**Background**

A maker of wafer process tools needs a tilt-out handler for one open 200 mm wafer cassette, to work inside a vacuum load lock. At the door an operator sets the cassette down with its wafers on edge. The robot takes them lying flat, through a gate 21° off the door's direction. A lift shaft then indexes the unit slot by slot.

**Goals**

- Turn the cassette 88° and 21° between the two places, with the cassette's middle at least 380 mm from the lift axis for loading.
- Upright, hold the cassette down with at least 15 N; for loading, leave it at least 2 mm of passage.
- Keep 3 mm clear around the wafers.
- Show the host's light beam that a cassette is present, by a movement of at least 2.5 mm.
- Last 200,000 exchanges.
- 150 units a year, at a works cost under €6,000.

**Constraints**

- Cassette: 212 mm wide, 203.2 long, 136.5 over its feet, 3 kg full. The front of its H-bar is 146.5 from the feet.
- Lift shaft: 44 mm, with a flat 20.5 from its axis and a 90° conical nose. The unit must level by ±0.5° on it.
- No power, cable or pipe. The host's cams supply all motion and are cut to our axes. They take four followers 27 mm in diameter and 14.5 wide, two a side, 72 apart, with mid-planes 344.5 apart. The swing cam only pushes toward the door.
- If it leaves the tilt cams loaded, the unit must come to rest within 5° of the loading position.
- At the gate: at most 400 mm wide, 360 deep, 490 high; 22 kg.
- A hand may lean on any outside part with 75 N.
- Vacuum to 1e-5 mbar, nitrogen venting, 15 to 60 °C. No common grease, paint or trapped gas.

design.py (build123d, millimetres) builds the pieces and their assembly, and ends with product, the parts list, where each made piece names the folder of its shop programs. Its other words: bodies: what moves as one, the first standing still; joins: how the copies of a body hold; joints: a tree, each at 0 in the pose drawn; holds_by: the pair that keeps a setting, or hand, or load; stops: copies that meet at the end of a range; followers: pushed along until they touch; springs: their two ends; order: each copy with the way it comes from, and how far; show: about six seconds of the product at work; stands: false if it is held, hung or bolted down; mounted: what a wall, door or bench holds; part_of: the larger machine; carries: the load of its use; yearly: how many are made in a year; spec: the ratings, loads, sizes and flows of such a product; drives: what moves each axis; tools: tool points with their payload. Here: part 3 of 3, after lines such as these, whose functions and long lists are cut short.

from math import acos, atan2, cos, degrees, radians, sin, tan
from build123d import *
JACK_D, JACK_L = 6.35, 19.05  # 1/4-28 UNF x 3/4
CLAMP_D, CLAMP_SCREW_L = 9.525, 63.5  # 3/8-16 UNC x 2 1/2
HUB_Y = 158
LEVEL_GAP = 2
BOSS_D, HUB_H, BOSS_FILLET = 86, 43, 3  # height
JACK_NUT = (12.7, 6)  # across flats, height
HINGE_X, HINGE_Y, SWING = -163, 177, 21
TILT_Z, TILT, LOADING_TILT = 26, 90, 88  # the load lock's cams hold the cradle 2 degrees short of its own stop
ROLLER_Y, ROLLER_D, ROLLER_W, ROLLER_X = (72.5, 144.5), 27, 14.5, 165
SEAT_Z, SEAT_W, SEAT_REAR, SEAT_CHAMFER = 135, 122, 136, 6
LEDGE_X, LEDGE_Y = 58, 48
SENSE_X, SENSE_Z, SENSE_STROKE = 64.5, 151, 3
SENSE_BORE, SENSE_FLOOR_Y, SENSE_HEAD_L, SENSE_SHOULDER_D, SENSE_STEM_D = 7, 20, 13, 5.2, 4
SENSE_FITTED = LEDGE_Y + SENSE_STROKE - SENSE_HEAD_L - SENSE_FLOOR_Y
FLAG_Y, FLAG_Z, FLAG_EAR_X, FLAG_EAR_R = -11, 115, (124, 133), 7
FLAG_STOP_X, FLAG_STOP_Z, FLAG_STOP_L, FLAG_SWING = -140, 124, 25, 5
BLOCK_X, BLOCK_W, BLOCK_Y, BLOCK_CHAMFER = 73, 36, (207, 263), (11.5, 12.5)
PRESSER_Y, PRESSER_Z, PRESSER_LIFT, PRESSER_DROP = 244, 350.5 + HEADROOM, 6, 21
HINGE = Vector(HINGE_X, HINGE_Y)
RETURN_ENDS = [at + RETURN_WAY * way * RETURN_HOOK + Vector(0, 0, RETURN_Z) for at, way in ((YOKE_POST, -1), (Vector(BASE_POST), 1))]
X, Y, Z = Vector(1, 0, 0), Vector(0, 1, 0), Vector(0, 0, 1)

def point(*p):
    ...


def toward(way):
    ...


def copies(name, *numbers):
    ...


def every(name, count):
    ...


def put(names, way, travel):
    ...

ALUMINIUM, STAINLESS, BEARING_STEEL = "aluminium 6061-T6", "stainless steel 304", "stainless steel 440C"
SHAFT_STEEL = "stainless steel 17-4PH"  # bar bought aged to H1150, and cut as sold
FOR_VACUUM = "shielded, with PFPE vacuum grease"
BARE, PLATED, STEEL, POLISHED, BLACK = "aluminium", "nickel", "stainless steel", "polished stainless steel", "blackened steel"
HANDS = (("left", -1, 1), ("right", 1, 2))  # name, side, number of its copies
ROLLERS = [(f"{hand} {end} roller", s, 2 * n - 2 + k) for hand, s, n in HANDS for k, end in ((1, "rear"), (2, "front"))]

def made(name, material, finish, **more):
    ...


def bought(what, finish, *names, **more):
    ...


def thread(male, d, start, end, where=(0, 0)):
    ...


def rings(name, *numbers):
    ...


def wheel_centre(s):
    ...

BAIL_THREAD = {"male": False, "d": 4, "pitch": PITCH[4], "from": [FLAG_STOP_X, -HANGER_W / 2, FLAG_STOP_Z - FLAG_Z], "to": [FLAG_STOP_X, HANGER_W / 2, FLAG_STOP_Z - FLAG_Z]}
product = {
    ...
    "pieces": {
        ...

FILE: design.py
        **made("Pin cap", STAINLESS, POLISHED),
        **made("Flag bail", ALUMINIUM, PLATED, threads=[BAIL_THREAD]),
        **made("Flag blade", STAINLESS, STEEL),
        **made("Flag bush", "PEEK", "#b9ab8f plastic"),
        **made("Flag pad", "PEI", "#c9b84e plastic"),
        **made("Hood", STAINLESS, POLISHED),
        **made("Pivot block", ALUMINIUM, PLATED),
        **made("Pivot shaft", SHAFT_STEEL, POLISHED),
        **made("Wheel axle", SHAFT_STEEL, POLISHED),
        **made("Wheel spacer", STAINLESS, STEEL),
        **made("Presser arm", ALUMINIUM, PLATED),
        **made("Weight", ALUMINIUM, PLATED),
        **bought(f"flanged ball bearing F608, 8 x 22 x 7, {FOR_VACUUM}", STEEL, "Hinge bearing inner", "Tilt bearing inner", material=BEARING_STEEL, grams=4),
        **bought(f"flanged ball bearing F608, 8 x 22 x 7, {FOR_VACUUM}", STEEL, "Hinge bearing outer", "Tilt bearing outer", material=BEARING_STEEL, grams=9),
        **bought(f"ball bearing 63000, 10 x 26 x 12, {FOR_VACUUM}", STEEL, "Wheel bearing inner", material=BEARING_STEEL, grams=8),
        **bought(f"ball bearing 63000, 10 x 26 x 12, {FOR_VACUUM}", STEEL, "Wheel bearing outer", material=BEARING_STEEL, grams=17),
        **bought(f"ball bearing 698, 8 x 19 x 6, {FOR_VACUUM}", STEEL, "Roller bearing inner", material=BEARING_STEEL, grams=2.5),
        **bought(f"ball bearing 698, 8 x 19 x 6, {FOR_VACUUM}", STEEL, "Roller bearing outer", material=BEARING_STEEL, grams=5),
        **bought(f"flanged ball bearing F689, 9 x 17 x 5, {FOR_VACUUM}", STEEL, "Block bearing inner", material=BEARING_STEEL, grams=1.5),
        **bought(f"flanged ball bearing F689, 9 x 17 x 5, {FOR_VACUUM}", STEEL, "Block bearing outer", material=BEARING_STEEL, grams=3),
        # Fasteners are stainless, bright or black-oxided; vented screws are bought drilled through.
        **bought("ISO4762 M3x8 vented", STEEL, "Blade screw"),
        **bought("ISO4762 M3x10 vented", STEEL, "Rail screw"),
        **bought("ISO4762 M3x12 vented", BLACK, "Pad screw"),
        **bought("ISO4762 M4x10 vented", STEEL, "Strap screw"),
        **bought("ISO4762 M4x14 vented", STEEL, "Block screw"),
        **bought("ISO4762 M4x14 vented", BLACK, "Tab screw"),
        **bought("ISO4762 M4x20 vented", BLACK, "Foot screw"),
        **bought("ISO4762 M4x45 vented", STEEL, "Weight screw"),
        **bought("ISO4762 M5x12 vented", STEEL, "Deck screw"),
        **bought("ISO4762 M5x12 vented, with PCTFE locking pellet", STEEL, "Shaft screw", grams=3, threads=thread(True, 5, 0, -12)),
        **bought("ISO4762 M5x16 vented", STEEL, "Bracket screw", "Hook screw"),
        **bought("ISO4762 M6x25 vented", STEEL, "Pull screw"),
        **bought("ISO10642 M4x8 vented", STEEL, "Rest pad screw"),
        **bought("ISO10642 M4x12 vented", BLACK, "H-bar screw"),
        **bought("ISO7380 M4x12 vented", STEEL, "Hood screw"),
        **bought("ISO10642 M5x12 vented, with PCTFE locking pellet", BLACK, "Hinge screw", "Tilt screw", "Rear roller screw", grams=2, threads=thread(True, 5, -3.1, -12)),
        **bought("cross-recessed countersunk screw ISO 7046 M5x10 with PCTFE locking pellet", BLACK, "Front roller screw", grams=2, threads=thread(True, 5, -2.5, -10)),
        **bought("ISO4026 M3x6", BLACK, "Knuckle screw"),
        **bought("ISO4026 M4x25", STEEL, "Flag stop screw"),
        **bought("ISO4026 M5x8 with PCTFE locking pellet", STEEL, "Axle set screw"),
        **bought("ISO4026 M6x16", BLACK, "Rest screw"),
        **bought("ISO4035 M6", BLACK, "Rest nut"),
        **bought("ISO4032 M4", STEEL, "Flag stop nut"),
        **bought("ISO7089 M4", STEEL, "Tab washer", "Foot washer", "Block washer", "Flag stop washer"),
        **bought("ISO7089 M6", STEEL, "Pull washer"),
        **bought("ISO2338 4x16", STEEL, "Hub dowel", "Post dowel"),
        **bought("DIN6799 12", STEEL, "Axle clip", material="stainless spring steel 301"),
        **bought("coiled spring pin ISO 8750 1.5x10", STEEL, "Cap pin", material="stainless spring steel 301", grams=0.1),
        **bought("hardened dowel pin ISO 8734 6x20", STEEL, "Stop dowel", material="stainless steel 420", grams=4.4),
        **bought("washer NF E 25-514 M5, 5.3 x 12 x 1", STEEL, "Shaft washer", grams=0.7),
        **bought("lock washer DIN 127 B M4", STEEL, "Tab lock washer", "Foot lock washer", "Block lock washer", grams=0.2),
        **bought("lock washer DIN 127 B M5", STEEL, "Shaft lock washer", grams=0.4),
        **bought("high-collar lock washer 3/8", STEEL, "Clamp washer", grams=2),
        **bought("socket cap screw 3/8-16 x 2 1/2", BLACK, "Clamp screw", grams=42, threads=thread(True, CLAMP_D, -CLAMP_SCREW_L / 2, -CLAMP_SCREW_L)),
        **bought("socket cap screw 1/4-28 x 3/4", STEEL, "Jack screw", grams=8, threads=thread(True, JACK_D, 0, -JACK_L)),
        **bought("heavy hexagon nut 1/4-28", STEEL, "Jack nut", grams=5, threads=thread(False, JACK_D, 0, JACK_NUT[1])),
        **bought("shoulder screw 5 x 8, M4", BLACK, "Flag shoulder screw", grams=4, threads=thread(True, 4, 0, -8)),
    },
    "bodies": {
        "base": ["Base-1"],
        "yoke": ["Yoke-1", "Hinge pin-1", "Tilt axle-1", "Swing strap-1", "Strap screw-1", "Spring post-1", "Axle set screw-1", *every("Stop button", 3),
                 *[c for name in ("Hinge spacer", "Hinge bearing inner", "Hinge screw", "Knuckle screw", "Axle clip", "Tilt bearing inner", "Tilt screw") for c in every(name, 2)]],
        "cradle": [c for count, names in (
            (1, ("Cradle", "Deck", "Rest pad", "Rest screw", "Rest nut", "Tray", "Left rail", "Right rail", "H-bar stop", "Left post", "Right post",
                 "Left bracket", "Right bracket", "Flag pad", "Hood")),
            (2, ("Tilt bearing outer", "Rear roller screw", "Front roller screw", "Rest pad screw", "H-bar screw", "Post dowel", "Pin spring", "Flag shoulder screw", "Pad screw",
                 "Pivot block", "Stop hook", "Rear roller stud", "Front roller stud")),
            (4, ("Roller spacer", "Hook screw", "Deck screw", "Rail screw", "Tab washer", "Tab lock washer", "Tab screw", "Hood screw",
                 "Block washer", "Block lock washer", "Block screw", "Block bearing outer")),
            (6, ("Bracket screw", "Foot washer", "Foot lock washer", "Foot screw")),
            (8, ("Roller bearing inner",))) for name in names for c in every(name, count)],
        **{name: [f"Roller tyre-{n}", *copies("Roller bearing outer", 2 * n - 1, 2 * n)] for name, _, n in ROLLERS},
        **{f"{hand} presser": [*[f"{name}-{n}" for name in ("Pivot shaft", "Shaft washer", "Shaft lock washer", "Shaft screw", "Wheel axle", "Wheel bearing inner",
                                                            "Wheel spacer", "Presser arm", "Weight")],
                               *copies("Block bearing inner", 2 * n - 1, 2 * n), *copies("Weight screw", 3 * n - 2, 3 * n - 1, 3 * n)] for hand, _, n in HANDS},
        **{f"{hand} wheel": [f"Wheel bearing outer-{n}"] for hand, _, n in HANDS},
        **{f"{hand} pin": [f"Sensing pin-{n}", f"Pin cap-{n}", f"Cap pin-{n}"] for hand, _, n in HANDS},
        "flag": ["Flag bail-1", "Flag blade-1", "Flag stop screw-1", "Flag stop washer-1", "Flag stop nut-1", *every("Blade screw", 3), *every("Flag bush", 2)],
    },
    "joins": [
        ["Stop dowel-1", "Base-1", "press"],
        ["Home button-1", "Base-1", "press"],
        *[[c, "Yoke-1", "press"] for c in every("Stop button", 3)],
        *[[c, seat, "press"] for name, seat in (("Hub dowel", "Hub-1"), ("Post dowel", "Cradle-1"), ("Rear roller stud", "Cradle-1"),
                                                ("Front roller stud", "Cradle-1"), ("Flag bush", "Flag bail-1")) for c in every(name, 2)],
        *[[f"Cap pin-{n}", f"Pin cap-{n}", "press"] for _, _, n in HANDS],
        *[[c, "Tilt axle-1", "snap"] for c in every("Axle clip", 2)],
        *[[f"Roller bearing outer-{n}", f"Roller tyre-{(n + 1) // 2}", "press"] for n in range(1, 9)],
        *[[f"Block bearing outer-{n}", f"Pivot block-{(n + 1) // 2}", "press"] for n in range(1, 5)],
    ],
    "joints": [
        # The spring holds the yoke at home; the load lock's cam swings it out and keeps it there.
        {"name": "swing", "type": "hinge", "on": "base", "moves": "yoke", "at": point(HINGE), "axis": toward(-Z), "range": [0, SWING]},
        # Upright, the cradle's weight holds it on its rest pad and screw; the load lock's cam tracks tilt it by its rollers,
        # and carry it when it is out. Off the tracks it hangs on its hooks: 30 N m put 350 N on each F608, a quarter of its static rating.
        {"name": "tilt", "type": "hinge", "on": "yoke", "moves": "cradle", "at": point(0, 0, TILT_Z), "axis": toward(X), "range": [0, TILT]},
        *[{"name": name, "type": "hinge", "on": "cradle", "moves": name, "at": point(s * ROLLER_X, ROLLER_Y[(n - 1) % 2], TILT_Z), "axis": toward(X)} for name, s, n in ROLLERS],
        # Nothing holds a presser: its own weight lifts it when tilted out, and lays it on the cassette with 9 N when upright
        *[{"name": f"{hand} presser", "type": "hinge", "on": "cradle", "moves": f"{hand} presser", "at": point(s * BLOCK_X, PRESSER_Y, PRESSER_Z), "axis": toward(X),
           "range": [0, PRESSER_DROP], "holds_by": "load"} for hand, s, _ in HANDS],
        *[{"name": f"{hand} wheel", "type": "hinge", "on": f"{hand} presser", "moves": f"{hand} wheel", "at": wheel_centre(s), "axis": toward(X)} for hand, s, _ in HANDS],
        *[{"name": f"{hand} pin", "type": "slide", "on": "cradle", "moves": f"{hand} pin", "at": point(s * SENSE_X, LEDGE_Y, SENSE_Z), "axis": toward(-Y),
           "range": [0, SENSE_STROKE]} for hand, s, _ in HANDS],
        # The pins' stroke ends the flag's range; by hand it swings further
        {"name": "flag", "type": "hinge", "on": "cradle", "moves": "flag", "at": point(0, FLAG_Y, FLAG_Z), "axis": toward(X), "range": [0, FLAG_SWING]},
    ],
    "stops": [
        {"joint": "swing", "at": 0, "between": ["Yoke-1", "Home button-1"]},
        {"joint": "swing", "at": SWING, "between": ["Swing strap-1", "Stop dowel-1"]},
        {"joint": "tilt", "at": 0, "between": ["Rest pad-1", "Yoke-1"]},
        {"joint": "tilt", "at": 0, "between": ["Rest screw-1", "Stop button-3"]},
        *[{"joint": "tilt", "at": TILT, "between": [f"Stop hook-{n}", f"Stop button-{n}"]} for _, _, n in HANDS],
        *[{"joint": f"{hand} presser", "at": end, "between": [f"Wheel axle-{n}", f"Pivot block-{n}"]} for hand, _, n in HANDS for end in (0, PRESSER_DROP)],
        *[{"joint": f"{hand} pin", "at": end, "between": [f"{name}-{n}", f"{hand.title()} post-1"]} for hand, _, n in HANDS for end, name in ((0, "Pin cap"), (SENSE_STROKE, "Sensing pin"))],
        {"joint": "flag", "at": 0, "between": ["Flag stop screw-1", "Flag pad-1"]},
    ],
    "followers": [{"joint": "flag", "between": ["Flag blade-1", "Pin cap-1", "Pin cap-2"], "toward": -1}],
    "springs": [
        {"copy": "Return spring-1", "from": ["yoke", point(RETURN_ENDS[0])], "to": ["base", point(RETURN_ENDS[1])]},
        *[{"copy": f"Pin spring-{n}", "from": ["cradle", point(s * SENSE_X, SENSE_FLOOR_Y, SENSE_Z)],
           "to": [f"{hand} pin", point(s * SENSE_X, SENSE_FLOOR_Y + SENSE_FITTED, SENSE_Z)]} for hand, s, n in HANDS],
    ],
    # Nothing on the handler is powered: the load lock's cams tilt and swing it, and its light beam reads the flag.
    "drives": [],
    "tools": [{"on": "Deck-1", "at": point(0, HUB_Y, SEAT_Z), "payload_kg": 3}],
    # A full cassette: on the seat when upright, on the posts when tilted out.
    "carries": [{"on": ["Deck-1"], "newtons": 30, "way": toward(-Z)}, {"on": ["Left post-1", "Right post-1"], "newtons": 30, "way": toward(-Y)}],
    "order": [
        {"put": ["Hub-1"]},
        put(every("Hub dowel", 2), Z, 20),
        put(["Clamp bar-1"], -Z, 30),
        put(every("Clamp washer", 2), -Y, 20),
        put(every("Clamp screw", 2), -Y, 80),
        put(["Base-1"], Z, 30),
        put(every("Pull washer", 3), Z, 20),
        put(every("Pull screw", 3), Z, 40),
        *[step for n in (1, 2, 3) for step in (
            {"group": f"jack {n}", "steps": [{"put": [f"Jack screw-{n}"]}, put([f"Jack nut-{n}"], Z, 25)]},
            put([f"@jack {n}"], -Z, 30))],
        put(["Stop dowel-1"], Z, 20),
        put(["Home button-1"], -Y, 20),
        {"group": "yoke", "steps": [{"put": ["Yoke-1"]}, put(every("Stop button", 2), Y, 20), put(["Stop button-3"], Z, 20)]},
        put(["@yoke"], -Y, 200),
        put(["Hinge pin-1"], Z, 130),
        *[step for n, way in ((1, -Z), (2, Z)) for step in (
            put([f"Hinge spacer-{n}"], way, 30),
            put(rings("Hinge", n), way, 20),
            put([f"Hinge screw-{n}"], way, 20))],
        put(every("Knuckle screw", 2), -X, 20),
        put(["Swing strap-1"], Z, 20),
        put(["Strap screw-1", *every("Spring post", 2)], Z, 20),
        put(["Return spring-1"], Z, 30),
        {"group": "cradle", "steps": [
            {"put": ["Cradle-1"]},
            *[put([f"Rear roller stud-{n}", f"Front roller stud-{n}"], X * s, 30) for _, s, n in HANDS],
            put(every("Stop hook", 2), -Z, 30),
            put(every("Hook screw", 4), Z, 30)]},
        {"put": ["@cradle"], "path": [toward(Z * 22), toward(Y * -22), toward(Z * 120)]},
        put(["Tilt axle-1"], X, 320),
        put(every("Axle clip", 2), Z, 30),
        put(["Axle set screw-1"], Y, 15),
        *[step for _, s, n in HANDS for step in (
            put(rings("Tilt", n), X * s, 30),
            put([f"Tilt screw-{n}"], X * s, 30))],
        *[step for name, s, n in ROLLERS for step in (
            {"group": name, "steps": [
                {"put": [f"Roller tyre-{n}"]},
                put(rings("Roller", 2 * n - 1), X * -s, 20),
                put([f"Roller spacer-{n}"], X * s, 20),
                put(rings("Roller", 2 * n), X * s, 20)]},
            put([f"@{name}"], X * s, 30))],

        *[put([f"Rear roller screw-{n}", f"Front roller screw-{n}"], X * s, 40) for _, s, n in HANDS],
        put(every("Post dowel", 2), Z, 20),
        {"group": "deck", "steps": [{"put": ["Deck-1"]}, put(["Rest pad-1"], -Z, 10), put(every("Rest pad screw", 2), -Z, 20)]},
        put(["@deck"], Z, 30),
        put([*every("Deck screw", 4), "Rest screw-1"], Z, 30),
        put(["Rest nut-1"], Z, 10),
        put(["Tray-1"], Z, 30),
        put(["Left rail-1", "Right rail-1", "H-bar stop-1"], Z, 20),
        put(every("Rail screw", 4), -Z, 20),
        put(every("H-bar screw", 2), Z, 20),
        *[step for hand, s, n in HANDS for step in (
            {"group": f"{hand} post", "steps": [
                {"put": [f"{hand.title()} post-1"]},
                put([f"Pin spring-{n}"], Y, 120),
                put([f"Sensing pin-{n}"], Y, 135),
                put([f"Pin cap-{n}"], -Y, 20),
                put([f"Cap pin-{n}"], Z, 20),
                put([f"{hand.title()} bracket-1"], X * s, 20),
                put(copies("Bracket screw", 3 * n - 2, 3 * n - 1, 3 * n), X * s, 30)]},
            put([f"@{hand} post"], Z, 30))],
        put(every("Foot washer", 6) + every("Tab washer", 4), Z, 10),
        put(every("Foot lock washer", 6) + every("Tab lock washer", 4), Z, 10),
        put(every("Foot screw", 6) + every("Tab screw", 4), Z, 25),
        put(["Flag pad-1"], -X, 30),
        put(every("Pad screw", 2), -X, 40),
        {"group": "flag", "steps": [
            {"put": ["Flag bail-1"]},
            *[put([f"Flag bush-{n}"], X * -s, 15) for _, s, n in HANDS],
            put(["Flag blade-1"], Z, 40),
            put(every("Blade screw", 3), Z, 70),
            put(["Flag stop screw-1"], -Y, 30),
            put(["Flag stop washer-1"], -Y, 20),
            put(["Flag stop nut-1"], -Y, 20)]},
        put(["@flag"], -Y, 40),
        *[put([f"Flag shoulder screw-{n}"], X * s, 30) for _, s, n in HANDS],
        {"group": "hood", "steps": [
            {"put": ["Hood-1"]},
            *[step for hand, s, n in HANDS for step in (
                {"group": f"{hand} block", "steps": [
                    {"put": [f"Pivot block-{n}"]},
                    put(rings("Block", 2 * n - 1), X * -s, 15),
                    put(rings("Block", 2 * n), X * s, 15)]},
                put([f"@{hand} block"], -Z, 20),
                put(copies("Block washer", 2 * n - 1, 2 * n), Z, 10),
                put(copies("Block lock washer", 2 * n - 1, 2 * n), Z, 10),
                put(copies("Block screw", 2 * n - 1, 2 * n), Z, 20),
                {"group": f"{hand} presser", "steps": [
                    {"put": [f"Wheel axle-{n}"]},
                    put(rings("Wheel", n), X * s, 30),
                    put([f"Wheel spacer-{n}"], X * s, 20),
                    put([f"Presser arm-{n}"], X * s, 20),
                    put([f"Pivot shaft-{n}"], X * -s, 20),
                    put([f"Weight-{n}"], X * s, 20),
                    put(copies("Weight screw", 3 * n - 2, 3 * n - 1, 3 * n), X * s, 60)]},
                put([f"@{hand} presser"], X * s, 50),
                put([f"Shaft washer-{n}"], X * -s, 10),
                put([f"Shaft lock washer-{n}"], X * -s, 10),
                put([f"Shaft screw-{n}"], X * -s, 20))]]},
        put(["@hood"], Z, 60),
        put(every("Hood screw", 4), -Y, 20),
    ],
    # One exchange: swing to the door, tilt out, take a cassette, tilt in, press it down, swing back to the robot.
    "show": [
        {"move": {"swing": SWING}, "seconds": 0.8},
        {"move": {"tilt": LOADING_TILT, **{name: 540 for name, _, _ in ROLLERS}}, "seconds": 1.8},
        {"move": {"left wheel": 360, "right wheel": 360, "left pin": SENSE_STROKE, "right pin": SENSE_STROKE}, "seconds": 0.5},
        {"move": {"tilt": 0, **{name: 0 for name, _, _ in ROLLERS}}, "seconds": 1.8},
        {"move": {"left presser": PRESSER_DROP, "right presser": PRESSER_DROP}, "seconds": 0.6},
        {"move": {"swing": 0}, "seconds": 0.8},
    ],
    "spec": {
        "grams": 18000, "wafer": 200, "mbar": 1e-5, "range_c": [15, 60],
        # Fully out, a full cassette makes 30 N m. The swing is free, so one roller, beside its hinge, may carry all of it and the spring's pull.
        "loads": [*[{"on": tyre, "newtons": 450, "way": toward(-Z)} for tyre in every("Roller tyre", 4)], {"joint": "tilt", "newton_metres": 30}],
        # Every piece is in vacuum; these are the large ones
        "vacuum": ["Hub-1", "Base-1", "Yoke-1", "Cradle-1", "Deck-1", "Tray-1", "Left post-1", "Right post-1", "Hood-1"],
        "mates": [["Hub-1", "lift shaft 44 with flat and cone", point(0, HUB_Y, -LEVEL_GAP - HUB_H), toward(-Z)],
                  ["Deck-1", "open cassette 200, H-bar end", point(0, HUB_Y, SEAT_Z), toward(Z)]],
    },
}
